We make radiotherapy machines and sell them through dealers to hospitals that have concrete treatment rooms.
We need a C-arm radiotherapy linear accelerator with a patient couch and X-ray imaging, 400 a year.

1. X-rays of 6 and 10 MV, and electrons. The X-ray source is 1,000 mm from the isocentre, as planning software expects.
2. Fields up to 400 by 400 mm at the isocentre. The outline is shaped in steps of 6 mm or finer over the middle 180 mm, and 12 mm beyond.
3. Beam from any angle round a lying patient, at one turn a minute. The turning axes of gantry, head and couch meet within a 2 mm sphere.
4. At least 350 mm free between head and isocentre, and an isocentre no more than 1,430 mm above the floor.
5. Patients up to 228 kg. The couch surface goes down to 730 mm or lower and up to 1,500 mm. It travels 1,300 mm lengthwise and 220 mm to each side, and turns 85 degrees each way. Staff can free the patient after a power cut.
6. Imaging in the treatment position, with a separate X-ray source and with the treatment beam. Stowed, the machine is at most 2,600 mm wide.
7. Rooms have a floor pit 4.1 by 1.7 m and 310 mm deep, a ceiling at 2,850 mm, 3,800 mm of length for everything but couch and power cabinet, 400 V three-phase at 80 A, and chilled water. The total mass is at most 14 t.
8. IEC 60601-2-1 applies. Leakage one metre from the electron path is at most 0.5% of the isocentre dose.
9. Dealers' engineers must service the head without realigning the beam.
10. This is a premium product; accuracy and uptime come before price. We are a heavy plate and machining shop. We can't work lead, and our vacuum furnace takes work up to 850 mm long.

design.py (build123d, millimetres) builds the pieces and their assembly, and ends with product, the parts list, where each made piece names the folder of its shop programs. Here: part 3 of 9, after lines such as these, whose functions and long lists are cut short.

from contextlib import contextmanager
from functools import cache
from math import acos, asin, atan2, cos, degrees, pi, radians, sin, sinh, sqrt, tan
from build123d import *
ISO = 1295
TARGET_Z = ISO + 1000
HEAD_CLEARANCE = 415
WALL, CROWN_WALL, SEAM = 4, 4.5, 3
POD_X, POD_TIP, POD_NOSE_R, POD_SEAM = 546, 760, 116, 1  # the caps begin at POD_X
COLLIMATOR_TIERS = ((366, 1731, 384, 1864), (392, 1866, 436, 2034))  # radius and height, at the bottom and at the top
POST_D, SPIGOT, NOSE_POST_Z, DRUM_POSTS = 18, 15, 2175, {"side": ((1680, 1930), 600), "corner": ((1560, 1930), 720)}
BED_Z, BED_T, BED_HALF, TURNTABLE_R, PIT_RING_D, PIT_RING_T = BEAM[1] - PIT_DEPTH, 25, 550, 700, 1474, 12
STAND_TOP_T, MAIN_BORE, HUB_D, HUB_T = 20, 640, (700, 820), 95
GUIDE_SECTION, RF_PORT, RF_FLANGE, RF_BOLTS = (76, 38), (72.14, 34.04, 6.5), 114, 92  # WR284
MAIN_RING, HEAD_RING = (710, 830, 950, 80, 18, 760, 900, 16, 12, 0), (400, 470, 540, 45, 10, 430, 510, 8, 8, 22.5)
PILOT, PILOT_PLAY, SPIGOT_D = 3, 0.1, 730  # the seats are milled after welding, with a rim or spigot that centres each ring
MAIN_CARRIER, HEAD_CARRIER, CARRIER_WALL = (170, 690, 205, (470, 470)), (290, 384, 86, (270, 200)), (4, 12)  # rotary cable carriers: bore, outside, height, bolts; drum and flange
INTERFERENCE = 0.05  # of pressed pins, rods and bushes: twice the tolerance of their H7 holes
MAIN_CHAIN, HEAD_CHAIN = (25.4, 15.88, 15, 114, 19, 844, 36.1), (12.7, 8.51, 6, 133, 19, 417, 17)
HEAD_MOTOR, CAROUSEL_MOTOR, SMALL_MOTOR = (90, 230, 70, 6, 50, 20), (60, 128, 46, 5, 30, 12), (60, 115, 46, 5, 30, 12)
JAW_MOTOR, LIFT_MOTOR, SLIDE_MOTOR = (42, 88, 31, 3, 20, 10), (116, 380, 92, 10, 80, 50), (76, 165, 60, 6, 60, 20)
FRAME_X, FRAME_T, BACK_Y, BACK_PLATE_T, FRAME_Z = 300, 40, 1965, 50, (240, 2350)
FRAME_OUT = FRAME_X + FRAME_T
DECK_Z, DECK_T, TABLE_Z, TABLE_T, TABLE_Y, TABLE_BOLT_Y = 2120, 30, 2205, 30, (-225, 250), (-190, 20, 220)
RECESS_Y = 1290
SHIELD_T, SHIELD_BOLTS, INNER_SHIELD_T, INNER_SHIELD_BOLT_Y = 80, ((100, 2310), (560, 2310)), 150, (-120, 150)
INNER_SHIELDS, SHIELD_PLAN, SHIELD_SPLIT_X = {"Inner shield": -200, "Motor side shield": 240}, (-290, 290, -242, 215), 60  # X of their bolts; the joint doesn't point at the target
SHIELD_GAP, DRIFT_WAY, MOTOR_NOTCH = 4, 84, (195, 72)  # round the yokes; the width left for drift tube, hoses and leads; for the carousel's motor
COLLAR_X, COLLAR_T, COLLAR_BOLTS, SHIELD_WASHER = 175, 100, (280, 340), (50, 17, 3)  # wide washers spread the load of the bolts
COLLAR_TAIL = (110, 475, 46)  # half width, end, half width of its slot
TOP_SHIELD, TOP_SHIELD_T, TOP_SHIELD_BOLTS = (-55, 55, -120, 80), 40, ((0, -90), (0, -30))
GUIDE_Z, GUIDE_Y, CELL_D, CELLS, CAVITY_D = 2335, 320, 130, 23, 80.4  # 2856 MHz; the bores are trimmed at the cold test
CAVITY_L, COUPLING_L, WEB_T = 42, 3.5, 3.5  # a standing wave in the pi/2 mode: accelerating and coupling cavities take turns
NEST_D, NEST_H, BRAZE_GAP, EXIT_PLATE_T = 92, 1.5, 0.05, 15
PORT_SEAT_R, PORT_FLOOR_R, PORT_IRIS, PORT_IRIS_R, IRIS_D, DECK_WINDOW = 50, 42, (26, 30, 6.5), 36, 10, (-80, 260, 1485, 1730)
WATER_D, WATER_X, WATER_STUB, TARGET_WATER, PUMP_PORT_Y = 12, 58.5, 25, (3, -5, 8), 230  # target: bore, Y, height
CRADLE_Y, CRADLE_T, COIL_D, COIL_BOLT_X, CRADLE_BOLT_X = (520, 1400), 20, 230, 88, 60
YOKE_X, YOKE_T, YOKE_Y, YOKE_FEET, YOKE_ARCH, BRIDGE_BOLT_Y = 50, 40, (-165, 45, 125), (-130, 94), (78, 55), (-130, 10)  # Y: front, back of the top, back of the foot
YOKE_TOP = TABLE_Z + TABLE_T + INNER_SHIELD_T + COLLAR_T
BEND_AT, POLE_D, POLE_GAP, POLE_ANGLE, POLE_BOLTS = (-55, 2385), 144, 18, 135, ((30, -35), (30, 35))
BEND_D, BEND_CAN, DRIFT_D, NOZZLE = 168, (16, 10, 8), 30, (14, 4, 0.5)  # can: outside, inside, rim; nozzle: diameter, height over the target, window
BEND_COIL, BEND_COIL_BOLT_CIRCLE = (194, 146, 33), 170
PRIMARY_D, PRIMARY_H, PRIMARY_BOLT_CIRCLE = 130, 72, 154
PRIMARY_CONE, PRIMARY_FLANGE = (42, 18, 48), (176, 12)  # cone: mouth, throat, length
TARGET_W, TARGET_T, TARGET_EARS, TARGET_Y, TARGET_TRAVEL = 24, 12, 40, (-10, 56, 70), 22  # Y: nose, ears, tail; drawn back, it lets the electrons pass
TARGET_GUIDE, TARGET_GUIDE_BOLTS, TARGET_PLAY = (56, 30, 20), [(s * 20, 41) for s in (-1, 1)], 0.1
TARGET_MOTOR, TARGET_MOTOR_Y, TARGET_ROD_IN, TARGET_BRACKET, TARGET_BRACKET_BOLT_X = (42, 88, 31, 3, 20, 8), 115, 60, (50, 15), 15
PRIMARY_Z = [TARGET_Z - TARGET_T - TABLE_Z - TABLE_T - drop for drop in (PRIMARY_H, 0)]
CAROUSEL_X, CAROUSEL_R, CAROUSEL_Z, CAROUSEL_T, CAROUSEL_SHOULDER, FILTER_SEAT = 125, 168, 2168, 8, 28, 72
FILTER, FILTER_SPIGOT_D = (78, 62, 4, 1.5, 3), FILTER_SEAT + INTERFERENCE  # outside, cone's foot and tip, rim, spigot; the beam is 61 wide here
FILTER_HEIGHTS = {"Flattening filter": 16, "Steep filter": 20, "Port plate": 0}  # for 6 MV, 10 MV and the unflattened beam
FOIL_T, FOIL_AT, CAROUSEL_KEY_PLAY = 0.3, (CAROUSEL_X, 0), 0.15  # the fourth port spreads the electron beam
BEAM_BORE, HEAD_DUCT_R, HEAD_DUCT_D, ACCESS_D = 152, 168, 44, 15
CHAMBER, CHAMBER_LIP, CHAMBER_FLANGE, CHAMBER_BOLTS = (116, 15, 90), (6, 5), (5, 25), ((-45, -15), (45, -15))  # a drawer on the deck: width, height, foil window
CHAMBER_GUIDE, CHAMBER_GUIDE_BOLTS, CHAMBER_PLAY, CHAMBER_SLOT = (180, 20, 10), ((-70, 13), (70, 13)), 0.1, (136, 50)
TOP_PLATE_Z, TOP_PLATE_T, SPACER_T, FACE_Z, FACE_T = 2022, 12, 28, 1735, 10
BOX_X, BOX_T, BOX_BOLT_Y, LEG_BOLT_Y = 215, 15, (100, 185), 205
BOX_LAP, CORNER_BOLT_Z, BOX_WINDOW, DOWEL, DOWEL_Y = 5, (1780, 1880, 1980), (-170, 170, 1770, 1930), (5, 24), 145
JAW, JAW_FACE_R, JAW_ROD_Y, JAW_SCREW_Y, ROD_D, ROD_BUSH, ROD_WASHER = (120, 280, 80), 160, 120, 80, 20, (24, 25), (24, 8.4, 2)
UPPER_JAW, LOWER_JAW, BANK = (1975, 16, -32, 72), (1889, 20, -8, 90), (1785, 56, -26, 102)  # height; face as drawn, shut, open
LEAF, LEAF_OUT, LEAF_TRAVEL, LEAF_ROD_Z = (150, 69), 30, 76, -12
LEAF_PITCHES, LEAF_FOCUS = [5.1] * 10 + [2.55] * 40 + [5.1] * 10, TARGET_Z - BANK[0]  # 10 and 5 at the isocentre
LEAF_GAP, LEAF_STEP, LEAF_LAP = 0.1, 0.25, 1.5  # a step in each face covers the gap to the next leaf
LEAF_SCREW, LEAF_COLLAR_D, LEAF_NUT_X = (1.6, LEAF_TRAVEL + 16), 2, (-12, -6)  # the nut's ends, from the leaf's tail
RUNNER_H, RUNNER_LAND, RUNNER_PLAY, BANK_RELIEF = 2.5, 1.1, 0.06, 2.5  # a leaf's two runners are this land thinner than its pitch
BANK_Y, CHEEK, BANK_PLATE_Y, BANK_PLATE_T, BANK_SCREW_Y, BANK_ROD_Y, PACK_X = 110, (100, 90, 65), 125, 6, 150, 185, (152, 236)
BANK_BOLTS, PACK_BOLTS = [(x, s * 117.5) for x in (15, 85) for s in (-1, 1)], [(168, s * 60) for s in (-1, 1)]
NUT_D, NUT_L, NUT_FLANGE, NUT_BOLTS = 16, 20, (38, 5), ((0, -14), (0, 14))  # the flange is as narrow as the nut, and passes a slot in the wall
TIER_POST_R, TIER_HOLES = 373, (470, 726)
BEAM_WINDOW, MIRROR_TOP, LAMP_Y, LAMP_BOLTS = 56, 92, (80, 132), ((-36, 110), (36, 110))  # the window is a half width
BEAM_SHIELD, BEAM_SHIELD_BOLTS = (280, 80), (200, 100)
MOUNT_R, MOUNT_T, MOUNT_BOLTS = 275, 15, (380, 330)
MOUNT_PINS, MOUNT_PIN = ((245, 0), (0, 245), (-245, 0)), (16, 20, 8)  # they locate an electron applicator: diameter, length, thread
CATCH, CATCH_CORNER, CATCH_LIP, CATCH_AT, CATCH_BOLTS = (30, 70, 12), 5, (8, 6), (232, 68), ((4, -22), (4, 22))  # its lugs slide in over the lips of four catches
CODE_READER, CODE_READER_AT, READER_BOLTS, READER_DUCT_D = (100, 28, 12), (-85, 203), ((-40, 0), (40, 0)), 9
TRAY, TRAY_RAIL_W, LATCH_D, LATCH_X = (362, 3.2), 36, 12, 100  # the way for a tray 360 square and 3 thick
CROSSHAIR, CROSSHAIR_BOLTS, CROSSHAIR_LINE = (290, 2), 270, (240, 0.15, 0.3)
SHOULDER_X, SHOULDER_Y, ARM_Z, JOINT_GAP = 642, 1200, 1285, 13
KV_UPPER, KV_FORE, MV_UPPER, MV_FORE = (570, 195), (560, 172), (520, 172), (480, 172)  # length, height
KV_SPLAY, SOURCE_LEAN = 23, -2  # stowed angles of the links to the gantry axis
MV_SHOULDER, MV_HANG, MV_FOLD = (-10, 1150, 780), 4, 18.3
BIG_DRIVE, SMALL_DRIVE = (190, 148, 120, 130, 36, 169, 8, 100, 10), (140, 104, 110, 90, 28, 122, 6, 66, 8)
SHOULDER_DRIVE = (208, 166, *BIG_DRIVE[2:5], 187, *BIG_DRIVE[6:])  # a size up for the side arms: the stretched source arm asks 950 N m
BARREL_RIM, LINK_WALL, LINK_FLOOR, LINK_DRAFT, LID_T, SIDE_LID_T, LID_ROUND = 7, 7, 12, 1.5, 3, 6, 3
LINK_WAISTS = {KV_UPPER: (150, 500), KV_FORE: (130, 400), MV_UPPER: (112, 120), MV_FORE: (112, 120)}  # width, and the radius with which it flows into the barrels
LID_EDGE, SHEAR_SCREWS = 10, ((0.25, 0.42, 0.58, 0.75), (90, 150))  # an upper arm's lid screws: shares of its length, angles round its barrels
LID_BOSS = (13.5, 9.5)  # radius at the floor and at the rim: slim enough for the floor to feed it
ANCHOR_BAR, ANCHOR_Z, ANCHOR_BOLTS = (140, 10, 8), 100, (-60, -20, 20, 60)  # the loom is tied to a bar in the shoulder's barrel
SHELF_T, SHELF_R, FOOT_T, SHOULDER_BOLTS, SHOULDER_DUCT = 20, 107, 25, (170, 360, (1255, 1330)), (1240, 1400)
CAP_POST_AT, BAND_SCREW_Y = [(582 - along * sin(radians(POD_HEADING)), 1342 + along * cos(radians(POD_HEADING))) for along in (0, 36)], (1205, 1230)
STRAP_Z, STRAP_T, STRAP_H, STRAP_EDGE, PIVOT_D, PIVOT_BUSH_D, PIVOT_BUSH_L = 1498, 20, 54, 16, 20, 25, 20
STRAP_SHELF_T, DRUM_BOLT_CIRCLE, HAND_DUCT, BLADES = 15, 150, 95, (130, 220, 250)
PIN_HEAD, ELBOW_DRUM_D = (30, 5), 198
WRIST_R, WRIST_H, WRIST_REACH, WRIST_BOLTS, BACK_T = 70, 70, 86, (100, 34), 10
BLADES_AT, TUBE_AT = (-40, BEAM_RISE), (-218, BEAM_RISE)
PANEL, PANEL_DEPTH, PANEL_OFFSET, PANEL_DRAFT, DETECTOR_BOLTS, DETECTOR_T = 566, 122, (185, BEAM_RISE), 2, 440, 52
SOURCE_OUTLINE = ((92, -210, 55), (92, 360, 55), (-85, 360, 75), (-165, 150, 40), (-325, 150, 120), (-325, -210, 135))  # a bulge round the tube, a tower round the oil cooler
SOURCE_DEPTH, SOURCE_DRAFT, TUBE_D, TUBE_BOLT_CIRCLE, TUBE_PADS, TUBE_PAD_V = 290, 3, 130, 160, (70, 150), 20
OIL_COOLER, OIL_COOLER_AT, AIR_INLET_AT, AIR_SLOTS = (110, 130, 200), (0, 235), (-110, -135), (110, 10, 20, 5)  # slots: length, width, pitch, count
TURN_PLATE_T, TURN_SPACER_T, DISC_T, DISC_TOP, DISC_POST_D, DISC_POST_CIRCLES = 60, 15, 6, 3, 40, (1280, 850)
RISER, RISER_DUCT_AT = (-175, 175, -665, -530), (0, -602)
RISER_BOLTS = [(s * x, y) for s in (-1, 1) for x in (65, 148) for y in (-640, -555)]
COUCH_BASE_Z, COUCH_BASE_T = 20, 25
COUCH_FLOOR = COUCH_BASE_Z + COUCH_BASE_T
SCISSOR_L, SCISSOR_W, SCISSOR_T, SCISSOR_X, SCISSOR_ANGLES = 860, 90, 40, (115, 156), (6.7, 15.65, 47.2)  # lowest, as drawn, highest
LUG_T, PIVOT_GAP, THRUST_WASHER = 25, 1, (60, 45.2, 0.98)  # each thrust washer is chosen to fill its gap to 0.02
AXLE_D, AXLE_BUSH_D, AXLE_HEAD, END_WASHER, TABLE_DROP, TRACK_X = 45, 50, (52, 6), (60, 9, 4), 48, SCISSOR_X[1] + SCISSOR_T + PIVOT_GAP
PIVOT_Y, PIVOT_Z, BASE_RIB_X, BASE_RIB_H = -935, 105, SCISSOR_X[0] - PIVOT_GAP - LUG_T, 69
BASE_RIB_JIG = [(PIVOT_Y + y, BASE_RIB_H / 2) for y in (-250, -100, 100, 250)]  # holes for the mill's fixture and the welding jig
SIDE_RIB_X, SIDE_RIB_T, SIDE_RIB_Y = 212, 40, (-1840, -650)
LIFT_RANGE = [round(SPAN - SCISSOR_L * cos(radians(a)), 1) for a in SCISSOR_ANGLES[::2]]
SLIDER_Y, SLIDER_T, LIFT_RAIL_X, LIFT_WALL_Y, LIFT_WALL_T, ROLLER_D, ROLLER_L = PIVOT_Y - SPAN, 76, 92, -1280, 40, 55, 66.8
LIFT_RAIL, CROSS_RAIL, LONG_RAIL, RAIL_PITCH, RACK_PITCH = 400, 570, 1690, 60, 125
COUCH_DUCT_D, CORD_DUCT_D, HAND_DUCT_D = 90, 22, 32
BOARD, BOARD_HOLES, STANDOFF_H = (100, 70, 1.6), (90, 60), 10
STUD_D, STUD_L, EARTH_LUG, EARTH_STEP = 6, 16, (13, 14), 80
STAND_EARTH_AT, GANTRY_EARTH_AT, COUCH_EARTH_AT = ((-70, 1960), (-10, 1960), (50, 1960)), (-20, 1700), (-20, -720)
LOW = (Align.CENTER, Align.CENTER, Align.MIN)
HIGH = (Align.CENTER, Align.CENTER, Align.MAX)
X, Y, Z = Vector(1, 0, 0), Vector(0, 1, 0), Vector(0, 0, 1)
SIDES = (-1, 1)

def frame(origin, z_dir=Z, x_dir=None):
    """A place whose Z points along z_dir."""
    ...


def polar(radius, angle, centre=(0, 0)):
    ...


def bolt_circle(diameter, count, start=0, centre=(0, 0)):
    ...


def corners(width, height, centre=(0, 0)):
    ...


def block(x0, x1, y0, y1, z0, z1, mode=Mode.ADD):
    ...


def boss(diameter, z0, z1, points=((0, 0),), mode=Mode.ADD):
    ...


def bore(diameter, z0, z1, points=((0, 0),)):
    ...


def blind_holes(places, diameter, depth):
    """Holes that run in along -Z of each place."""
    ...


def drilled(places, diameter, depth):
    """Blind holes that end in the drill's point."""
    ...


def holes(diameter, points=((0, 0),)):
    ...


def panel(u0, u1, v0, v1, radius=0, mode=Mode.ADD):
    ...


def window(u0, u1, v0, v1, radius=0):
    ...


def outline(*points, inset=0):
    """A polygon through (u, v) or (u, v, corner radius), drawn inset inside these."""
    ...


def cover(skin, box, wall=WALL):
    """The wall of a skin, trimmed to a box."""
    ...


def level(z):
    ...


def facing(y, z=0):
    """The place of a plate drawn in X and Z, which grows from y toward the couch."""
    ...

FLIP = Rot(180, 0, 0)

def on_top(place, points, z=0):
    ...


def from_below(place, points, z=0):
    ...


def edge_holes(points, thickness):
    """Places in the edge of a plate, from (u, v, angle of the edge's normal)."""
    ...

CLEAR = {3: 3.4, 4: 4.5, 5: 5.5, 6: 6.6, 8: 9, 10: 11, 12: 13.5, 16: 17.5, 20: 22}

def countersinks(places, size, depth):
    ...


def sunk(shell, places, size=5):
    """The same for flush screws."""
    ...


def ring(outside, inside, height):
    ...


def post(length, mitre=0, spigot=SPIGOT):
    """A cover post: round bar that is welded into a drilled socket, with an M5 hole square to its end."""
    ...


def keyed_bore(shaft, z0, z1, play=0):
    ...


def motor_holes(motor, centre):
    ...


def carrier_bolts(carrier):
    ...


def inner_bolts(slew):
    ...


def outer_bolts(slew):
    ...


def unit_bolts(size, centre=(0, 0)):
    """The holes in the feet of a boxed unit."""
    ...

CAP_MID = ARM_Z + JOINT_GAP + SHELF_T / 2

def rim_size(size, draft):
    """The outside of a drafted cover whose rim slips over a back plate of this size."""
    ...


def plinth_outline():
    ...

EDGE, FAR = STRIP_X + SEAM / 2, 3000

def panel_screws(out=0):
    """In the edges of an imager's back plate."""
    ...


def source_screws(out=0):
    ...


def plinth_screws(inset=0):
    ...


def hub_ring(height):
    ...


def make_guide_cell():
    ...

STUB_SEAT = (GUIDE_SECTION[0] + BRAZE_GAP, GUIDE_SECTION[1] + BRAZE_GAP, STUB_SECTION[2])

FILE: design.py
def make_guide_coupler():
    """The cell that takes the microwaves in from below; the window's stub is brazed into its seat."""
    with BuildPart() as part:
        add(make_guide_cell())
        for section, radius in ((STUB_SEAT, PORT_SEAT_R), (RF_PORT, PORT_FLOOR_R), (PORT_IRIS, PORT_IRIS_R)):
            with BuildSketch(Plane(facing(-radius, NEST_H + CAVITY_L / 2))):
                RectangleRounded(*section)
            extrude(amount=CELL_D / 2, mode=Mode.SUBTRACT)
    return part.part


def make_guide_cradle():
    drop = GUIDE_Z - DECK_Z - DECK_T
    with BuildPart() as part:
        with BuildSketch():
            add(outline((-105, -drop), (105, -drop), (105, 90, 60), (-105, 90, 60)))
            holes(CELL_D + 0.3)
            holes(CLEAR[8], [(s * COIL_BOLT_X, 0) for s in SIDES])
        extrude(amount=CRADLE_T)
        blind_holes(edge_holes([(s * CRADLE_BOLT_X, -drop, -90) for s in SIDES], CRADLE_T), 8, 24)
        blind_holes(edge_holes([(0, 90, 90)], CRADLE_T), 8, 30)
    return part.part


COLLIMATOR_SCREWS = outer_bolts(HEAD_RING) + carrier_bolts(HEAD_CARRIER)  # reached through table and carousel, with the beam line in place


def make_magnet_table():  # like the cover ribs and bars, it is dressed or shimmed to the width of the welded frame
    with BuildPart() as part:
        with BuildSketch():
            panel(-FRAME_X, FRAME_X, *TABLE_Y)
            holes(PRIMARY_D + 1)
            holes(8, bolt_circle(PRIMARY_BOLT_CIRCLE, 2, 90))
            holes(16, [p for name in INNER_SHIELDS for p in shield_bolts(name)] + corners(*COLLAR_BOLTS))
            holes(ACCESS_D, [(x, y) for x, y in COLLIMATOR_SCREWS if y > TABLE_Y[0]])
            holes(CLEAR[10], [(s * (YOKE_X + YOKE_T / 2), y) for s in SIDES for y in YOKE_FEET])
            holes(CLEAR[6], TARGET_BRACKET_BOLTS)
            motor_holes(CAROUSEL_MOTOR, (CAROUSEL_X, 0))
        extrude(amount=TABLE_T)
        blind_holes(edge_holes([(s * FRAME_X, y, 90 - 90 * s) for s in SIDES for y in TABLE_BOLT_Y], TABLE_T), 12, 25)
    return part.part


def shield_bolts(name):
    return [(INNER_SHIELDS[name], y) for y in INNER_SHIELD_BOLT_Y]


def yoke_room(back):
    half = YOKE_X + YOKE_T + 8 + SHIELD_GAP  # past the heads of the pole screws
    window(-half, half, YOKE_Y[0] - SHIELD_GAP, back + SHIELD_GAP, SHIELD_GAP + 2)


def inner_shield(name):
    """The two close round target and magnet."""
    with BuildSketch() as plan:
        panel(*SHIELD_PLAN, 20)
        yoke_room(YOKE_Y[2])
        window(-DRIFT_WAY / 2, DRIFT_WAY / 2, 0, FAR)
        window(SHIELD_SPLIT_X - 1, SHIELD_SPLIT_X + 1, -FAR, 0)
        window(0, MOTOR_NOTCH[0], -MOTOR_NOTCH[1] / 2, MOTOR_NOTCH[1] / 2, 20)
        holes(CLEAR[16], shield_bolts(name) + corners(*COLLAR_BOLTS))
    with BuildPart() as part:
        extrude(plan.faces().sort_by(Axis.X)[INNER_SHIELDS[name] > 0], INNER_SHIELD_T, dir=Z)
    return part.part


def make_inner_shield():
    return inner_shield("Inner shield")


def make_motor_side_shield():
    return inner_shield("Motor side shield")


def make_shield_collar():
    """It lies on the inner shields and rises to the top of the yokes; its tail flanks the guide and stops what comes along the drift tube."""
    with BuildPart() as part:
        with BuildSketch():
            panel(-COLLAR_X, COLLAR_X, SHIELD_PLAN[2], TABLE_Y[1], 60)
            panel(-COLLAR_TAIL[0], COLLAR_TAIL[0], 0, COLLAR_TAIL[1], 20)
            window(-COLLAR_TAIL[2], COLLAR_TAIL[2], GUIDE_Y - EXIT_PLATE_T - SHIELD_GAP, FAR, SHIELD_GAP + 2)
            yoke_room(YOKE_Y[1])
            tongue = YOKE_X - BEND_COIL[2] - SHIELD_GAP  # it reaches in between the coils
            panel(-tongue, tongue, SHIELD_PLAN[2], BEND_AT[0] - BEND_D / 2 - SHIELD_GAP)
            holes(CLEAR[16], corners(*COLLAR_BOLTS))
        extrude(amount=COLLAR_T)
    return part.part


def make_top_shield():
    with BuildPart() as part:
        with BuildSketch():
            panel(*TOP_SHIELD, 20)
        extrude(amount=TOP_SHIELD_T)
        countersinks(on_top(Pos(), TOP_SHIELD_BOLTS, TOP_SHIELD_T), 10, TOP_SHIELD_T)
    return part.part


POLE_AT = [frame((s * YOKE_X, *BEND_AT), -s * X, (0, *polar(1, POLE_ANGLE))) for s in SIDES]
BEND_COIL_BOLTS = bolt_circle(BEND_COIL_BOLT_CIRCLE, 4, 45)


def make_magnet_yoke():
    (front, back, heel), floor = YOKE_Y, TABLE_Z + TABLE_T
    ledge = floor + INNER_SHIELD_T - SHIELD_GAP
    with BuildPart() as part:
        with BuildSketch():
            add(outline((front, floor), (front, YOKE_TOP), (back, YOKE_TOP), (back, ledge, SHIELD_GAP), (heel, ledge), (heel, floor)))
            window(-YOKE_ARCH[0], YOKE_ARCH[0], floor - 30, floor + YOKE_ARCH[1], 12)
            holes(CLEAR[8], [(at.position.Y, at.position.Z) for at in on_top(POLE_AT[0], POLE_BOLTS)])
            with Locations(BEND_AT):
                holes(CLEAR[6], BEND_COIL_BOLTS)
        extrude(amount=YOKE_T)
        blind_holes(edge_holes([(y, floor, -90) for y in YOKE_FEET] + [(y, YOKE_TOP, 90) for y in BRIDGE_BOLT_Y], YOKE_T), 10, 25)
    return part.part


def make_magnet_pole():
    """Half round, so that one piece serves both sides; its straight face is the beam's entry and exit face."""
    with BuildPart() as part:
        with BuildSketch():
            Circle(POLE_D / 2)
            window(-POLE_D, 0, -POLE_D, POLE_D)
        extrude(amount=YOKE_X - POLE_GAP / 2)
        blind_holes(from_below(Pos(), POLE_BOLTS), 8, 20)
    return part.part


BRIDGE_BOLTS = [(s * (YOKE_X + YOKE_T / 2), y) for s in SIDES for y in BRIDGE_BOLT_Y]


def make_magnet_bridge():
    with BuildPart() as part:
        with BuildSketch():
            panel(-YOKE_X - YOKE_T, YOKE_X + YOKE_T, *YOKE_Y[:2], 10)
            holes(10, TOP_SHIELD_BOLTS)
            holes(CLEAR[10], BRIDGE_BOLTS)
        extrude(amount=TABLE_T)
    return part.part


def turned(*profile):
    """A body of revolution about Z through (radius, z)."""
    with BuildPart() as part:
        with BuildSketch(Plane.XZ):
            add(outline(*profile))
        revolve(axis=Axis.Z)
    return part.part


def make_primary_collimator():
    """Its cone opens at 14 degrees from the target; the flange sits at Z = 0."""
    r, (z0, z1), (mouth, throat, cone), (flange, thickness) = PRIMARY_D / 2, PRIMARY_Z, PRIMARY_CONE, PRIMARY_FLANGE
    with BuildPart() as part:
        add(turned((mouth / 2, z0), (r - 1, z0), (r, z0 + 1), (r, 0), (flange / 2, 0), (flange / 2, thickness), (r, thickness), (r, z1 - 1), (r - 1, z1), (throat / 2, z1), (throat / 2, z0 + cone)))
        bore(CLEAR[8], 0, thickness, bolt_circle(PRIMARY_BOLT_CIRCLE, 2, 90))
        blind_holes(on_top(Pos(), TARGET_GUIDE_BOLTS, z1), 6, 14)
    return part.part


def make_target():
    """A water-cooled slide on the primary collimator; its ears stop it on the beam's axis."""
    (nose, ears, tail), (water, y, z) = TARGET_Y, TARGET_WATER
    with BuildPart() as part:
        with BuildSketch():
            panel(-TARGET_W / 2, TARGET_W / 2, nose, tail, 2)
            panel(-TARGET_EARS / 2, TARGET_EARS / 2, ears, tail, 2)
            holes(7, [(s * TARGET_W / 2, ears - 3.5) for s in SIDES])
        extrude(amount=TARGET_T)
        blind_holes([frame((TARGET_W / 2, y, z), X)], water, TARGET_W)
        blind_holes(edge_holes([(0, tail, 90)], TARGET_T), 5, 12)
    return part.part


def make_target_guide():
    width, length, height = TARGET_GUIDE
    with BuildPart() as part:
        block(-width / 2, width / 2, TARGET_Y[1] - length, TARGET_Y[1], 0, height)
        block(*[s * (TARGET_W / 2 + TARGET_PLAY) for s in SIDES], 0, TARGET_Y[1], 0, TARGET_T + TARGET_PLAY, Mode.SUBTRACT)
        bore(CLEAR[6], 0, height, TARGET_GUIDE_BOLTS)
    return part.part


TARGET_MOTOR_FACE = facing(TARGET_MOTOR_Y, TARGET_Z - TARGET_T / 2)
TARGET_BRACKET_BOLTS = [(s * TARGET_BRACKET_BOLT_X, TARGET_MOTOR_Y - TARGET_BRACKET[1] / 2) for s in SIDES]


def make_target_bracket():
    (width, thickness), foot = TARGET_BRACKET, TABLE_Z + TABLE_T - TARGET_MOTOR_FACE.position.Z
    with BuildPart() as part:
        with BuildSketch():
            panel(-width / 2, width / 2, foot, TARGET_MOTOR[0] / 2 + 2, 3)
            motor_holes(TARGET_MOTOR, (0, 0))
        extrude(amount=thickness)
        blind_holes(edge_holes([(x, foot, -90) for x, _ in TARGET_BRACKET_BOLTS], thickness), 6, 14)
    return part.part


FILTER_AT = bolt_circle(2 * CAROUSEL_X, len(FILTER_HEIGHTS), 180)


def make_carousel():
    with BuildPart() as part:
        with BuildSketch():
            Circle(CAROUSEL_R)
            holes(FILTER_SEAT, FILTER_AT + [FOIL_AT])
            holes(90, bolt_circle(200, len(FILTER_HEIGHTS))[1:])
            holes(ACCESS_D, [(x - CAROUSEL_X, y) for x, y in COLLIMATOR_SCREWS if x > CAROUSEL_X])
        extrude(amount=CAROUSEL_T)
        keyed_bore(CAROUSEL_MOTOR[5], 0, CAROUSEL_T, CAROUSEL_KEY_PLAY)
    return part.part


def beam_filter(name):
    """Its spigot is wider than the beam, so that only the cone shapes the dose."""
    seat, (outside, foot, tip, rim, spigot), height = FILTER_SPIGOT_D / 2, FILTER, FILTER_HEIGHTS[name]
    top = [(foot / 2, rim), (tip / 2, height), (0, height)] if height else [(0, rim)]
    return turned((0, -spigot), (seat - 0.5, -spigot), (seat, 0.5 - spigot), (seat, 0), (outside / 2, 0), (outside / 2, rim), *top)


def make_flattening_filter():
    return beam_filter("Flattening filter")


def make_steep_filter():
    return beam_filter("Steep filter")


def make_port_plate():
    return beam_filter("Port plate")


def make_foil_holder():
    with BuildPart() as part:
        add(make_port_plate())
        bore(FILTER[1], -FILTER[4], FILTER[3])
    return part.part


def make_scattering_foil():  # one foil for both energies
    with BuildPart() as part:
        boss(FILTER_SEAT, 0, FOIL_T)
    return part.part

def make_chamber_guide():
    """The ion chamber slides under its lip, and draws out through the side plate."""
    length, width, height = CHAMBER_GUIDE
    with BuildPart() as part:
        block(-length / 2, length / 2, 0, width, 0, height)
        block(-length, length, 0, CHAMBER_LIP[0], 0, CHAMBER_LIP[1] + CHAMBER_PLAY, Mode.SUBTRACT)
        bore(CLEAR[5], 0, height, CHAMBER_GUIDE_BOLTS)
    return part.part


# ======== Collimator ========
WALL_BOLTS = [p for y in BOX_BOLT_Y for p in corners(2 * BOX_X + BOX_T, 2 * y) + corners(2 * y, 2 * BOX_X + BOX_T)]
WALL_DOWELS = corners(2 * BOX_X + BOX_T, 2 * DOWEL_Y)
LEG_BOLTS = corners(2 * BOX_X + BOX_T, 2 * LEG_BOLT_Y) + corners(2 * BOX_BOLT_Y[0], 2 * BOX_X + BOX_T)
HEAD_BOARD_AT, TIER_POSTS = (-45, UPPER_JAW[0]), bolt_circle(2 * TIER_POST_R, 4, 45)


def make_collimator_spacer():
    with BuildPart() as part:
        add(ring(HEAD_RING[1] - 4, HEAD_RING[0] - 6, SPACER_T))
        bore(CLEAR[8], 0, SPACER_T, inner_bolts(HEAD_RING))
    return part.part


def make_collimator_top_plate():
    with BuildPart() as part:
        with BuildSketch():
            Circle(TIER_POST_R + 22)
            RectangleRounded(2 * BEAM_WINDOW, 2 * BEAM_WINDOW, 6, mode=Mode.SUBTRACT)
            holes(8, inner_bolts(HEAD_RING))
            holes(CLEAR[6], carrier_bolts(HEAD_CARRIER))
            holes(5, LAMP_BOLTS)
            holes(CLEAR[8], WALL_BOLTS)
            holes(DOWEL[0], WALL_DOWELS)
            holes(CLEAR[8], TIER_POSTS)
            holes(HEAD_DUCT_D, [(HEAD_DUCT_R, 0)])
        extrude(amount=TOP_PLATE_T)
        countersinks(from_below(Pos(), corners(*BEAM_SHIELD_BOLTS)), 8, TOP_PLATE_T)
    return part.part


def make_beam_shield():  # steel
    """Round the mirror, on the patient's side of the deck; the field lamp stands in its gap."""
    room = BEAM_WINDOW + 10
    with BuildPart() as part:
        with BuildSketch():
            Circle(BEAM_SHIELD[0] / 2)
            window(-room, room, -room, room, 6)
            window(LAMP_BOLTS[0][0] - 10, LAMP_BOLTS[1][0] + 10, 0, FAR)
        extrude(amount=BEAM_SHIELD[1])
        blind_holes(from_below(Pos(), corners(*BEAM_SHIELD_BOLTS)), 8, 20)
    return part.part


def make_tier_post():
    with BuildPart() as part:
        add(post(TOP_PLATE_Z - COLLIMATOR_TIERS[1][1] - WALL, spigot=0))
        blind_holes([FLIP], 8, 18)
    return part.part


def jaw_holes(z, rod=JAW_ROD_Y, screw_y=JAW_SCREW_Y):
    holes(ROD_D, [(s * rod, z) for s in SIDES])
    motor_holes(JAW_MOTOR, (screw_y, z))
    with Locations((screw_y, z)):
        SlotOverall(NUT_FLANGE[0] + 1, NUT_D + 1, rotation=90, mode=Mode.SUBTRACT)


def wall_threads(leg):
    blind_holes(edge_holes([(s * y, TOP_PLATE_Z, 90) for s in SIDES for y in BOX_BOLT_Y], BOX_T), 8, 20)
    blind_holes(edge_holes([(s * leg, FACE_Z + FACE_T, -90) for s in SIDES], BOX_T), 6, 16)


CORNER_BOLTS = [(s * (BOX_X + BOX_T / 2), z) for s in SIDES for z in CORNER_BOLT_Z]


def make_deep_wall():
    """Carries the lower jaws and the leaf banks. The four walls are screwed into a box."""
    bottom, half = FACE_Z + FACE_T, BOX_X + BOX_T + BOX_LAP
    with BuildPart() as part:
        with BuildSketch():
            panel(-half, half, bottom, TOP_PLATE_Z)
            window(-126, 126, bottom - 20, BANK[0] + 52, 6)
            holes(50, [(0, UPPER_JAW[0])])
            jaw_holes(LOWER_JAW[0])
            jaw_holes(BANK[0], BANK_ROD_Y, BANK_SCREW_Y)
            holes(CLEAR[8], CORNER_BOLTS)
        extrude(amount=BOX_T)
        wall_threads(LEG_BOLT_Y)
        drilled(edge_holes([(s * DOWEL_Y, TOP_PLATE_Z, 90) for s in SIDES], BOX_T), DOWEL[0], 18)
    return part.part


def make_short_wall():
    """Carries the upper jaws and a node board, and braces the deep walls; nuts and motor screws are reached through its window."""
    with BuildPart() as part:
        with BuildSketch():
            panel(-BOX_X, BOX_X, FACE_Z + FACE_T, TOP_PLATE_Z)
            window(*BOX_WINDOW, 25)
            jaw_holes(UPPER_JAW[0])
            holes(3, corners(*BOARD_HOLES, HEAD_BOARD_AT))
        extrude(amount=BOX_T)
        wall_threads(BOX_BOLT_Y[0])
        blind_holes(edge_holes([(s * BOX_X, z, 90 - 90 * s) for s in SIDES for z in CORNER_BOLT_Z], BOX_T), 8, 20)
    return part.part


def nut_seat(length, y):
    """A way for the lead screw along X, with the seat and the two screws of its flanged nut at the back."""
    at = frame((length, y, 0), X, Y)
    blind_holes([at], NUT_D, length)
    blind_holes(on_top(at, NUT_BOLTS), 4, 14)


def make_jaw():
    """At every opening the field's edge is a tangent of its face."""
    length, width, height = JAW
    with BuildPart() as part:
        with BuildSketch(Plane.XZ):
            panel(0, length, -height / 2, height / 2)
            with Locations((JAW_FACE_R, 0)):
                Circle(JAW_FACE_R, mode=Mode.INTERSECT)
        extrude(amount=width / 2, both=True)
        blind_holes([frame((length, s * JAW_ROD_Y, 0), X) for s in SIDES], ROD_BUSH[0], length)
        nut_seat(length, JAW_SCREW_Y)
    return part.part


def make_bank_cheek():
    length, width, height = CHEEK
    with BuildPart() as part:
        block(0, length, BANK_Y, BANK_Y + width, -height / 2, height / 2)
        blind_holes([frame((length, BANK_ROD_Y, 0), X)], ROD_BUSH[0], length)
        nut_seat(length, BANK_SCREW_Y)
        points = [p for p in BANK_BOLTS if p[1] > 0]
        blind_holes(on_top(Pos(), points, height / 2) + from_below(Pos(), points, -height / 2), 5, 14)
    return part.part


LEAF_Y = [LEAF_FOCUS * sinh((sum(LEAF_PITCHES[:k]) + (pitch - sum(LEAF_PITCHES)) / 2) / LEAF_FOCUS) for k, pitch in enumerate(LEAF_PITCHES)]
LEAF_AT = [Pos(0, y) * Rot(degrees(atan2(y, LEAF_FOCUS)), 0, 0) for y in LEAF_Y]  # each leans toward the target


def leaf_grooves(way):
    """Both walls and the depth of each runner's groove, in the plate over (1) or under (-1) the leaves."""
    grooves = []
    for y, pitch in zip(LEAF_Y, LEAF_PITCHES):
        lean, half = atan2(abs(y), LEAF_FOCUS), (pitch - RUNNER_LAND + RUNNER_PLAY) / 2
        tip = LEAF[1] / 2 * cos(lean)
        middle = sorted(y * (1 - way * z / LEAF_FOCUS) for z in (CHEEK[2] / 2, tip))
        grooves.append((middle[0] - half / cos(lean), middle[1] + half / cos(lean), tip + half * sin(lean) + RUNNER_PLAY - CHEEK[2] / 2))
    return grooves


def bank_plate(way):
    """Its grooved face lies on the cheeks, at Z = 0."""
    with BuildPart() as part:
        with BuildSketch():
            panel(0, PACK_BOLTS[0][0] + 14, -BANK_PLATE_Y, BANK_PLATE_Y, 4)
        extrude(amount=BANK_PLATE_T)
        block(CHEEK[0], PACK_X[0], -BANK_PLATE_Y, BANK_PLATE_Y, 0, BANK_RELIEF, Mode.SUBTRACT)
        with BuildSketch(Plane.YZ):
            for y0, y1, depth in leaf_grooves(way):
                panel(y0, y1, 0, depth)
        extrude(amount=CHEEK[0], mode=Mode.SUBTRACT)
        countersinks(on_top(Pos(), BANK_BOLTS + PACK_BOLTS, BANK_PLATE_T), 5, BANK_PLATE_T)
    return part.part


def make_upper_bank_plate():
    return bank_plate(1)


def make_lower_bank_plate():
    return bank_plate(-1)


def leaf_flank(pitch, y, way):
    """How far a face stands from the leaf's middle at this height, on the high (1) or low (-1) side of its step."""
    return (pitch - LEAF_GAP) / 2 * (1 - y / LEAF_FOCUS) + way * LEAF_STEP / 2


def leaf(pitch):
    """Y points at the target, and both faces taper toward it."""
    length, height = LEAF
    edge, shoulder, runner = height / 2, height / 2 - RUNNER_H, (pitch - RUNNER_LAND) / 2
    section = []
    for s in SIDES:
        flank = [(y, leaf_flank(pitch, s * y, way)) for y, way in ((-shoulder, -1), (LEAF_LAP, -1), (LEAF_LAP, 1), (shoulder, 1))]
        section += [(s * y, s * z) for y, z in [(-edge, runner), (-shoulder, runner), *flank, (shoulder, runner), (edge, runner)]]
    with BuildPart() as part:
        extrude(Plane.YZ * outline(*section).face(), length, dir=X)
        with BuildSketch():
            with BuildLine():
                ThreePointArc((8, edge), (0, 0), (8, -edge))
                Polyline((8, -edge), (length, -edge), (length, edge), (8, edge))
            make_face()
            window(length + LEAF_NUT_X[0] - 0.1, length + LEAF_NUT_X[1], LEAF_ROD_Z - 6, LEAF_ROD_Z + 6)
            window(length - LEAF_SCREW[1], length + 1, LEAF_ROD_Z - 2.5, LEAF_ROD_Z + 2.5)
        extrude(amount=pitch, both=True, mode=Mode.INTERSECT)
    return part.part


def make_narrow_leaf():
    return leaf(min(LEAF_PITCHES))


def make_wide_leaf():
    return leaf(max(LEAF_PITCHES))


def make_collimator_face_plate():
    with BuildPart() as part:
        with BuildSketch():
            Circle(345)
            RectangleRounded(250, 250, 15, mode=Mode.SUBTRACT)
            holes(6, corners(*MOUNT_BOLTS))
            holes(READER_DUCT_D, [CODE_READER_AT])
            holes(4, corners(CROSSHAIR_BOLTS, CROSSHAIR_BOLTS))
        extrude(amount=FACE_T)
        countersinks(from_below(Pos(), LEG_BOLTS), 6, FACE_T)
    return part.part


def make_crosshair_window():
    """It closes the head; its engraved cross marks the middle of the light field."""
    size, thickness = CROSSHAIR
    with BuildPart() as part:
        with BuildSketch():
            RectangleRounded(size, size, 10)
            holes(CLEAR[4], corners(CROSSHAIR_BOLTS, CROSSHAIR_BOLTS))
        extrude(amount=thickness)
        with Locations(level(thickness)), PolarLocations(0, 2, 0, 180):
            Box(*CROSSHAIR_LINE, align=HIGH, mode=Mode.SUBTRACT)
    return part.part


LATCH_AT = [(s * LATCH_X, s * (TRAY[0] / 2 + LATCH_D / 3)) for s in SIDES]


CATCH_PLACES = [Pos(s * CATCH_AT[0], k * CATCH_AT[1]) * Rot(0, 0, 90 - 90 * s) * FLIP for s, k in corners(2, 2)]
READER_PLACE = Pos(*CODE_READER_AT) * FLIP


def make_accessory_mount():
    with BuildPart() as part:
        with BuildSketch():
            Circle(MOUNT_R)
            RectangleRounded(320, 320, 40, mode=Mode.SUBTRACT)
            holes(CLEAR[6], corners(*MOUNT_BOLTS))
            holes(LATCH_D, LATCH_AT)
            holes(MOUNT_PIN[2], MOUNT_PINS)
            holes(READER_DUCT_D, [CODE_READER_AT])
            holes(6, [tuple(at.position)[:2] for place in CATCH_PLACES for at in on_top(place, CATCH_BOLTS)])
            holes(6, [tuple(at.position)[:2] for at in on_top(READER_PLACE, READER_BOLTS)])
        extrude(amount=MOUNT_T)
    return part.part


def make_applicator_catch():
    width, length, height = CATCH
    with BuildPart() as part:
        with BuildSketch():
            RectangleRounded(width, length, CATCH_CORNER)
        extrude(amount=height)
        block(-width, CATCH_LIP[0] - width / 2, -length, length, 0, CATCH_LIP[1], Mode.SUBTRACT)
        countersinks(on_top(Pos(), CATCH_BOLTS, height), 6, height)
    return part.part


def make_locating_pin():
    diameter, length, thread = MOUNT_PIN
    r = diameter / 2
    return turned((0, -12), (thread / 2, -12), (thread / 2, 0), (r + 3, 0), (r + 3, 4), (r, 4), (r, length - 7), (r - 4, length), (0, length))


def make_code_reader():
    with BuildPart() as part:
        with BuildSketch():
            RectangleRounded(*CODE_READER[:2], 4)
        extrude(amount=CODE_READER[2])
        countersinks(on_top(Pos(), READER_BOLTS, CODE_READER[2]), 6, CODE_READER[2])
        boss(6, CODE_READER[2], CODE_READER[2] + 1.5, [(u, 0) for u in (-24, -8, 8, 24)])
    return part.part


TRAY_RAIL_T = COLLIMATOR_TIERS[0][1] - MOUNT_T - ISO - HEAD_CLEARANCE


def make_tray_rail():
    """A tray slides between its lip and the mount."""
    with BuildPart() as part:
        with BuildSketch():
            RectangleRounded(TRAY_RAIL_W, MOUNT_BOLTS[1] + 30, 12)
        extrude(amount=TRAY_RAIL_T)
        block(-TRAY_RAIL_W, (TRAY[0] - MOUNT_BOLTS[0]) / 2, -TRAY[0], TRAY[0], TRAY_RAIL_T - TRAY[1], TRAY_RAIL_T, Mode.SUBTRACT)
        countersinks(from_below(Pos(), [(0, s * MOUNT_BOLTS[1] / 2) for s in SIDES]), 6, TRAY_RAIL_T)
    return part.part


# ======== Imaging arms ========
ARM_LINKS = {"source": (KV_UPPER, KV_FORE), "panel": (KV_UPPER, KV_FORE), "imager": (MV_UPPER, MV_FORE)}


def arm_frames(arm):
    """Places of upper arm, forearm and hand: each on its axis at the upper arm's face, with X along the link."""
    base, headings = {
        "source": (Pos(-SHOULDER_X, SHOULDER_Y, ARM_Z), (90 + KV_SPLAY, SOURCE_LEAN - 90, -90)),
        "panel": (Pos(SHOULDER_X, SHOULDER_Y, ARM_Z), (90 - KV_SPLAY, -90, 0)),
        "imager": (frame(MV_SHOULDER, X, Y), (-90 - MV_HANG, 90 + MV_FOLD, 180)),
    }[arm]
    elbow = polar(ARM_LINKS[arm][0][0], headings[0])
    wrist = polar(ARM_LINKS[arm][1][0], headings[1], elbow)
    return [base * Pos(*at) * Rot(0, 0, heading) for at, heading in zip(((0, 0), elbow, wrist), headings)]


WRIST_FACE = frame((WRIST_REACH, 0, -WRIST_H / 2), X, Y)


def back_plate_place(arm):
    return arm_frames(arm)[2] * WRIST_FACE * (Pos() if arm == "source" else Pos(*PANEL_OFFSET))


def link_outline(size, tip, grow):
    """Two barrels and the waist between them."""
    length, (waist, blend) = size[0], LINK_WAISTS[size]
    with BuildSketch() as sketch:
        Circle(BIG_DRIVE[0] / 2 + BARREL_RIM + grow)
        with Locations((length, 0)):
            Circle(tip[0] / 2 + BARREL_RIM + grow)
        panel(0, length, -waist / 2 - grow, waist / 2 + grow)
        fillet([v for v in sketch.vertices() if abs(v.Y) > 1], blend - grow)
    return sketch.sketch.face()


def link_grow(z):
    return z * tan(radians(LINK_DRAFT))


def lid_screw(size):
    return 6 if size in (KV_UPPER, MV_UPPER) else 4


@cache
def lid_bolts(size, edge=LID_EDGE):
    """An upper arm's lid closes it into a torsion box: 220 N m ask 0.8 kN at most of one of sixteen M6, whose friction holds 2 kN."""
    length, out = size[0], link_grow(size[1]) - edge
    shares, angles = SHEAR_SCREWS if lid_screw(size) == 6 else ((0.34, 0.66), ())
    root = [polar(BIG_DRIVE[0] / 2 + BARREL_RIM + out, s * a) for a in angles for s in SIDES]
    rim = link_outline(size, BIG_DRIVE if angles else SMALL_DRIVE, out).outer_wire()
    widths = [max(v.Y for edge in rim.edges() for v in edge.find_intersection_points(Edge.make_line((length * f, 0), (length * f, 200)))) for f in shares]
    return [(length * f, s * round(y, 1)) for f, y in zip(shares, widths) for s in SIDES] + root + [(length - x, y) for x, y in root]


def link_casting(size, tip, stock=0):
    """An open, drafted tub; stock is left on its face and rim for the mill."""
    height = size[1]
    with BuildPart() as room:
        loft([level(z) * link_outline(size, tip, link_grow(z) - LINK_WALL) for z in (LINK_FLOOR, height + stock)], ruled=True)
        fillet(room.faces().sort_by(Axis.Z)[0].edges(), 4)
        with Locations(*on_top(level(LINK_FLOOR - 1), lid_bolts(size, LID_EDGE - 3))):
            Cone(*LID_BOSS, height + stock, align=LOW, mode=Mode.SUBTRACT)
    with BuildPart() as part:
        loft([level(z) * link_outline(size, tip, link_grow(z)) for z in (-stock, height + stock)], ruled=True)
        add(room.part, mode=Mode.SUBTRACT)
    return part.part


def flange_bolts(drive, centre=(0, 0)):
    return bolt_circle(drive[5], 6, 0, centre)


def output_bolts(drive):
    return bolt_circle(drive[7], 6, 30)


def link(size, tip):
    """Its root is bolted to one actuator's output; its tip holds the next actuator."""
    with BuildPart() as part:
        add(link_casting(size, tip))
        bore(BIG_DRIVE[4] + 14, 0, LINK_FLOOR)
        bore(CLEAR[BIG_DRIVE[8]], 0, LINK_FLOOR, output_bolts(BIG_DRIVE))
        bore(tip[1], 0, LINK_FLOOR, [(size[0], 0)])
        bore(tip[6], 0, LINK_FLOOR, flange_bolts(tip, (size[0], 0)))
        blind_holes(on_top(Pos(), lid_bolts(size), size[1]), lid_screw(size), 3 * lid_screw(size))
    return part.part


def lid(size, tip):
    """A side arm's lid shows: its edge is rounded and its screws lie flush."""
    with BuildPart() as part:
        if size in (KV_UPPER, KV_FORE):
            extrude(link_outline(size, tip, link_grow(size[1])), SIDE_LID_T, dir=Z)
            fillet(part.faces().sort_by(Axis.Z)[-1].edges(), LID_ROUND)
            countersinks(on_top(Pos(), lid_bolts(size), SIDE_LID_T), lid_screw(size), SIDE_LID_T)
        else:
            extrude(link_outline(size, tip, link_grow(size[1])), LID_T, dir=Z)
            bore(CLEAR[lid_screw(size)], 0, LID_T, lid_bolts(size))
    return part.part


ANCHOR_AT = Pos(-BIG_DRIVE[0] / 2 - BARREL_RIM - link_grow(ANCHOR_Z), 0, ANCHOR_Z) * Rot(0, -90 - LINK_DRAFT, 0)
ANCHOR_SCREWS = on_top(ANCHOR_AT, [(u, 0) for u in ANCHOR_BOLTS])


def make_side_upper_arm():
    with BuildPart() as part:
        add(link(KV_UPPER, BIG_DRIVE))
        blind_holes([at * level(1) for at in ANCHOR_SCREWS], CLEAR[5], LINK_WALL + 2)
    return part.part


def make_cable_anchor():
    with BuildPart() as part:
        Box(*ANCHOR_BAR, align=LOW)
        bore(5, 0, ANCHOR_BAR[2], [(u, 0) for u in ANCHOR_BOLTS])
    return part.part


def make_side_forearm():
    return link(KV_FORE, SMALL_DRIVE)


def make_imager_upper_arm():
    return link(MV_UPPER, BIG_DRIVE)


def make_imager_forearm():
    return link(MV_FORE, SMALL_DRIVE)


def make_side_upper_lid():
    return lid(KV_UPPER, BIG_DRIVE)


def make_panel_forearm_lid():
    return lid(KV_FORE, SMALL_DRIVE)


def make_source_forearm_lid():
    with BuildPart() as part:
        add(make_panel_forearm_lid())
        bore(CLEAR[6], 0, SIDE_LID_T, bolt_circle(DRUM_BOLT_CIRCLE, 4, 45))
    return part.part


def make_imager_upper_lid():
    return lid(MV_UPPER, BIG_DRIVE)


def make_imager_forearm_lid():
    return lid(MV_FORE, SMALL_DRIVE)


def make_shoulder_foot():
    width, height, (y, z) = SHOULDER_BOLTS
    with BuildPart() as part:
        with BuildSketch():
            panel(y - width / 2 - 35, y + width / 2 + 35, z - height / 2 - 35, z + height / 2 + 35, 15)
            holes(CLEAR[16], corners(*SHOULDER_BOLTS))
            holes(70, [SHOULDER_DUCT])
        extrude(amount=FOOT_T)
    return part.part


def make_shoulder_shelf():
    root, centre, tip = FRAME_OUT + FOOT_T, (SHOULDER_X, SHOULDER_Y), POD_TIP - WALL
    with BuildPart() as part:
        with BuildSketch():
            with Locations(centre):
                Circle(SHELF_R)
            add(outline((root, 1145), (SHOULDER_X, 1145), (tip, BAND_SCREW_Y[0] - 8), (tip, BAND_SCREW_Y[1] + 8), (SHOULDER_X - 20, 1400), (POD_X + 20, 1400), (POD_X - 15, 1365), (root, 1365)))
            holes(SHOULDER_DRIVE[1] + 0.3, [centre])
            holes(SHOULDER_DRIVE[6], flange_bolts(SHOULDER_DRIVE, centre))
            holes(POST_D, CAP_POST_AT)
        extrude(amount=SHELF_T)
        blind_holes(edge_holes([(tip, y, 0) for y in BAND_SCREW_Y], SHELF_T), 5, 12)
    return part.part


def make_shoulder_rib():
    with BuildPart() as part:
        with BuildSketch():
            panel(0, POD_X - 20 - FRAME_OUT - FOOT_T, 0, STRAP_Z - 1 - STRAP_SHELF_T - CAP_MID - SHELF_T / 2)
        extrude(amount=SHELF_T)
    return part.part


def make_strap_shelf():
    root = FRAME_OUT + FOOT_T
    with BuildPart() as part:
        with BuildSketch():
            add(outline((-root, 1200), (-root, 1325), (16 - POD_X, 1325), (-SHOULDER_X - 40, SHOULDER_Y + 30, 30), (-SHOULDER_X - 40, SHOULDER_Y - 40, 30)))
            holes(PIVOT_D, [(-SHOULDER_X, SHOULDER_Y)])
        extrude(amount=STRAP_SHELF_T)
    return part.part


def make_imager_bracket():
    _, y, z = MV_SHOULDER
    with BuildPart() as part:
        with BuildSketch():
            with Locations((y, z)):
                Circle(100)
            add(outline((y, z - 100), (RECESS_Y, z - 170), (RECESS_Y, z + 170), (y, z + 100)))
            holes(BIG_DRIVE[1] + 0.3, [(y, z)])
            holes(BIG_DRIVE[6], flange_bolts(BIG_DRIVE, (y, z)))
        extrude(amount=SHELF_T)
    return part.part


STRAP_SCREWS = edge_holes([(KV_UPPER[0] / 2 + u, v * LINK_WAISTS[KV_UPPER][0] / 2, 90 * v) for u, v in corners(180, 2)], STRAP_T)


def make_strap():
    """It ties the source arm's elbow to its shoulder above the forearm."""
    with BuildPart() as part:
        with BuildSketch():
            add(link_outline(KV_UPPER, BIG_DRIVE, 0))
            holes(PIVOT_BUSH_D, [(0, 0), (KV_UPPER[0], 0)])
            window(70, KV_UPPER[0] - 70, -40, 40, 30)
        extrude(amount=STRAP_T)
        blind_holes(STRAP_SCREWS, 5, 12)
    return part.part


def strap_skin(wall):
    slope = tan(radians(SOURCE_DRAFT))
    with BuildPart() as body:
        loft([level(z) * link_outline(KV_UPPER, BIG_DRIVE, WALL + 0.1 - wall + (STRAP_T - z) * slope) for z in (-40, STRAP_H - wall)], ruled=True)
        fillet(body.faces().sort_by(Axis.Z)[-1].edges(), STRAP_EDGE - wall)
    return body.part


def fairing_screws():
    return [at * level(WALL + 0.1 + STRAP_T / 2 * tan(radians(SOURCE_DRAFT)) + 0.3) for at in STRAP_SCREWS]


def make_strap_fairing():
    return sunk(cover(strap_skin, (-FAR, FAR, -FAR, FAR, 0.5, FAR)), fairing_screws())


def headed_pin(diameter, head, length):
    """Its end is pressed into one link; the other's bush runs under its head."""
    r, rim, top = (diameter + INTERFERENCE) / 2, head[0] / 2, head[1]
    return turned((0, -length), (r - 1, -length), (r, 1 - length), (r, 0), (rim, 0), (rim, top - 1), (rim - 1, top), (0, top))


def make_strap_pin():
    return headed_pin(PIVOT_D, PIN_HEAD, STRAP_T + STRAP_SHELF_T + 1)


DRUM_H = STRAP_Z - 1 - ARM_Z - JOINT_GAP - KV_FORE[1] - SIDE_LID_T


def make_elbow_drum():
    with BuildPart() as part:
        add(turned((0, 0), (ELBOW_DRUM_D / 2, 0), (ELBOW_DRUM_D / 2, DRUM_H - 2), (ELBOW_DRUM_D / 2 - 2, DRUM_H), (0, DRUM_H)))
        bore(PIVOT_D, 0, DRUM_H)
        blind_holes(from_below(Pos(), bolt_circle(DRUM_BOLT_CIRCLE, 4, 45)), 6, 14)
    return part.part


def make_wrist_block():
    with BuildPart() as part:
        with BuildSketch():
            Circle(WRIST_R)
            panel(0, WRIST_REACH, -WRIST_R, WRIST_R)
            holes(SMALL_DRIVE[4] + 14)
            holes(CLEAR[8], output_bolts(SMALL_DRIVE))
        extrude(amount=-WRIST_H)
        blind_holes(on_top(WRIST_FACE, corners(*WRIST_BOLTS)), 8, 20)
    return part.part


def make_panel_back_plate():
    wrist = (-PANEL_OFFSET[0], -PANEL_OFFSET[1])
    with BuildPart() as part:
        with BuildSketch():
            RectangleRounded(PANEL, PANEL, 24)
            holes(CLEAR[6], corners(DETECTOR_BOLTS, DETECTOR_BOLTS))
            holes(HAND_DUCT_D, [(wrist[0], wrist[1] - HAND_DUCT)])
        extrude(amount=BACK_T)
        countersinks(on_top(Pos(), corners(*WRIST_BOLTS, wrist), BACK_T), 8, BACK_T)
        blind_holes(panel_screws(), 4, 12)
    return part.part


def make_source_back_plate():
    with BuildPart() as part:
        with BuildSketch():
            add(outline(*SOURCE_OUTLINE, inset=rim_size(0, SOURCE_DRAFT) / 2))
            holes(TUBE_D + 1, [TUBE_AT])
            window(-FAR, TUBE_AT[0], TUBE_PAD_V - 12, TUBE_PAD_V + 12)
            holes(8, bolt_circle(TUBE_BOLT_CIRCLE, 4, 45, TUBE_AT))
            holes(5, unit_bolts(BLADES, BLADES_AT) + unit_bolts(OIL_COOLER, OIL_COOLER_AT))
            with Locations(AIR_INLET_AT, OIL_COOLER_AT), GridLocations(0, AIR_SLOTS[2], 1, AIR_SLOTS[3]):  # the cooler's air, in and out
                SlotOverall(*AIR_SLOTS[:2], mode=Mode.SUBTRACT)
            holes(HAND_DUCT_D, [(0, -HAND_DUCT)])
        extrude(amount=BACK_T)
        countersinks(on_top(Pos(), corners(*WRIST_BOLTS), BACK_T), 8, BACK_T)
        blind_holes(source_screws(), 4, 12)
    return part.part


# ======== Couch ========
def rail_bolts(length, pitch=RAIL_PITCH):
    gaps = (length - 30) // pitch
    return [(k - gaps / 2) * pitch for k in range(gaps + 1)]


LIFT_RAIL_Y = SLIDER_Y + sum(LIFT_RANGE) / 2
TURN_PLATE_Z = BED_Z + BED_T - PILOT + MAIN_RING[3] + MAIN_RING[4] + MAIN_CHAIN[2] + TURN_SPACER_T
DISC_POSTS = bolt_circle(DISC_POST_CIRCLES[0], 12, -75)[1:-1] + bolt_circle(DISC_POST_CIRCLES[1], 4, 45)
DISC_POST_H = DISC_TOP - DISC_T - TURN_PLATE_Z - TURN_PLATE_T


def make_turn_plate():
    with BuildPart() as part:
        with BuildSketch():
            Circle(TURNTABLE_R - 10)
            holes(MAIN_BORE)
            holes(200, bolt_circle(1090, 12, -90)[2:-1])
            holes(CLEAR[16], inner_bolts(MAIN_RING))
            window(-40, 40, RISER_DUCT_AT[1] - 30, -430, 20)
        extrude(amount=TURN_PLATE_T)
    return part.part


def make_turn_spacer():
    return hub_ring(TURN_SPACER_T)


def make_disc_post():
    return ring(DISC_POST_D, 5, DISC_POST_H)


def make_turntable_disc():
    with BuildPart() as part:
        with BuildSketch():
            Circle(TURNTABLE_R)
            window(*(v + 2 * way for v, way in zip(RISER, SIDES * 2)), 20)
        extrude(amount=DISC_T)
        countersinks(on_top(Pos(), DISC_POSTS, DISC_T), 5, DISC_T)
    return part.part


def make_couch_riser():
    with BuildPart() as part:
        with BuildSketch():
            panel(*RISER, 20)
            holes(20, RISER_BOLTS)
            holes(64, [RISER_DUCT_AT])
        extrude(amount=COUCH_BASE_Z - TURN_PLATE_Z - TURN_PLATE_T)
    return part.part


def make_couch_base():
    inset = WALL + 0.7
    with BuildPart() as part:
        with BuildSketch():
            add(outline(*plinth_outline(), inset=inset))
            holes(CLEAR[20], RISER_BOLTS)
            holes(64, [RISER_DUCT_AT])
            holes(6, [(s * LIFT_RAIL_X, LIFT_RAIL_Y + v) for s in SIDES for v in rail_bolts(LIFT_RAIL)])
            holes(STUD_D, [COUCH_EARTH_AT])
        extrude(amount=COUCH_BASE_T)
        blind_holes([level(-COUCH_BASE_Z) * at for at in plinth_screws(inset)], 5, 12)
    return part.part


def make_base_rib():
    """It runs from the riser to the lift wall; its eye and the lug beside it make a fork for the scissors."""
    eye = (PIVOT_Y, PIVOT_Z - COUCH_FLOOR)
    with BuildPart() as part:
        with BuildSketch():
            add(outline((LIFT_WALL_Y, 0), (-545, 0), (-545, 50), (-600, BASE_RIB_H), (LIFT_WALL_Y, BASE_RIB_H)))
            with Locations(eye):
                Circle(SCISSOR_W / 2)
            holes(AXLE_BUSH_D, [eye])
            holes(CLEAR[6], BASE_RIB_JIG)
        extrude(amount=LUG_T)
    return part.part


def make_side_rib():
    """It carries the base past the slider; the fork pin goes in through its dip."""
    (y0, y1), dip = SIDE_RIB_Y, PIVOT_Z - COUCH_FLOOR - AXLE_D / 2 - 4
    with BuildPart() as part:
        with BuildSketch():
            add(outline((y0, 0), (y1, 0), (y1, 30), (y1 - 100, BASE_RIB_H), (y0 + 100, BASE_RIB_H), (y0, 30)))
            window(PIVOT_Y - 30, PIVOT_Y + 30, dip, FAR, 28)
        extrude(amount=SIDE_RIB_T)
    return part.part


def lug(reach, hole):
    """A pivot lug whose foot lies reach below its hole."""
    with BuildPart() as part:
        with BuildSketch():
            Circle(SCISSOR_W / 2)
            panel(-SCISSOR_W / 2, SCISSOR_W / 2, -reach, 0)
            holes(hole)
        extrude(amount=LUG_T)
    return part.part


def make_base_lug():
    return lug(PIVOT_Z - COUCH_FLOOR, AXLE_BUSH_D)


def make_table_lug():
    return lug(TABLE_DROP, AXLE_D)
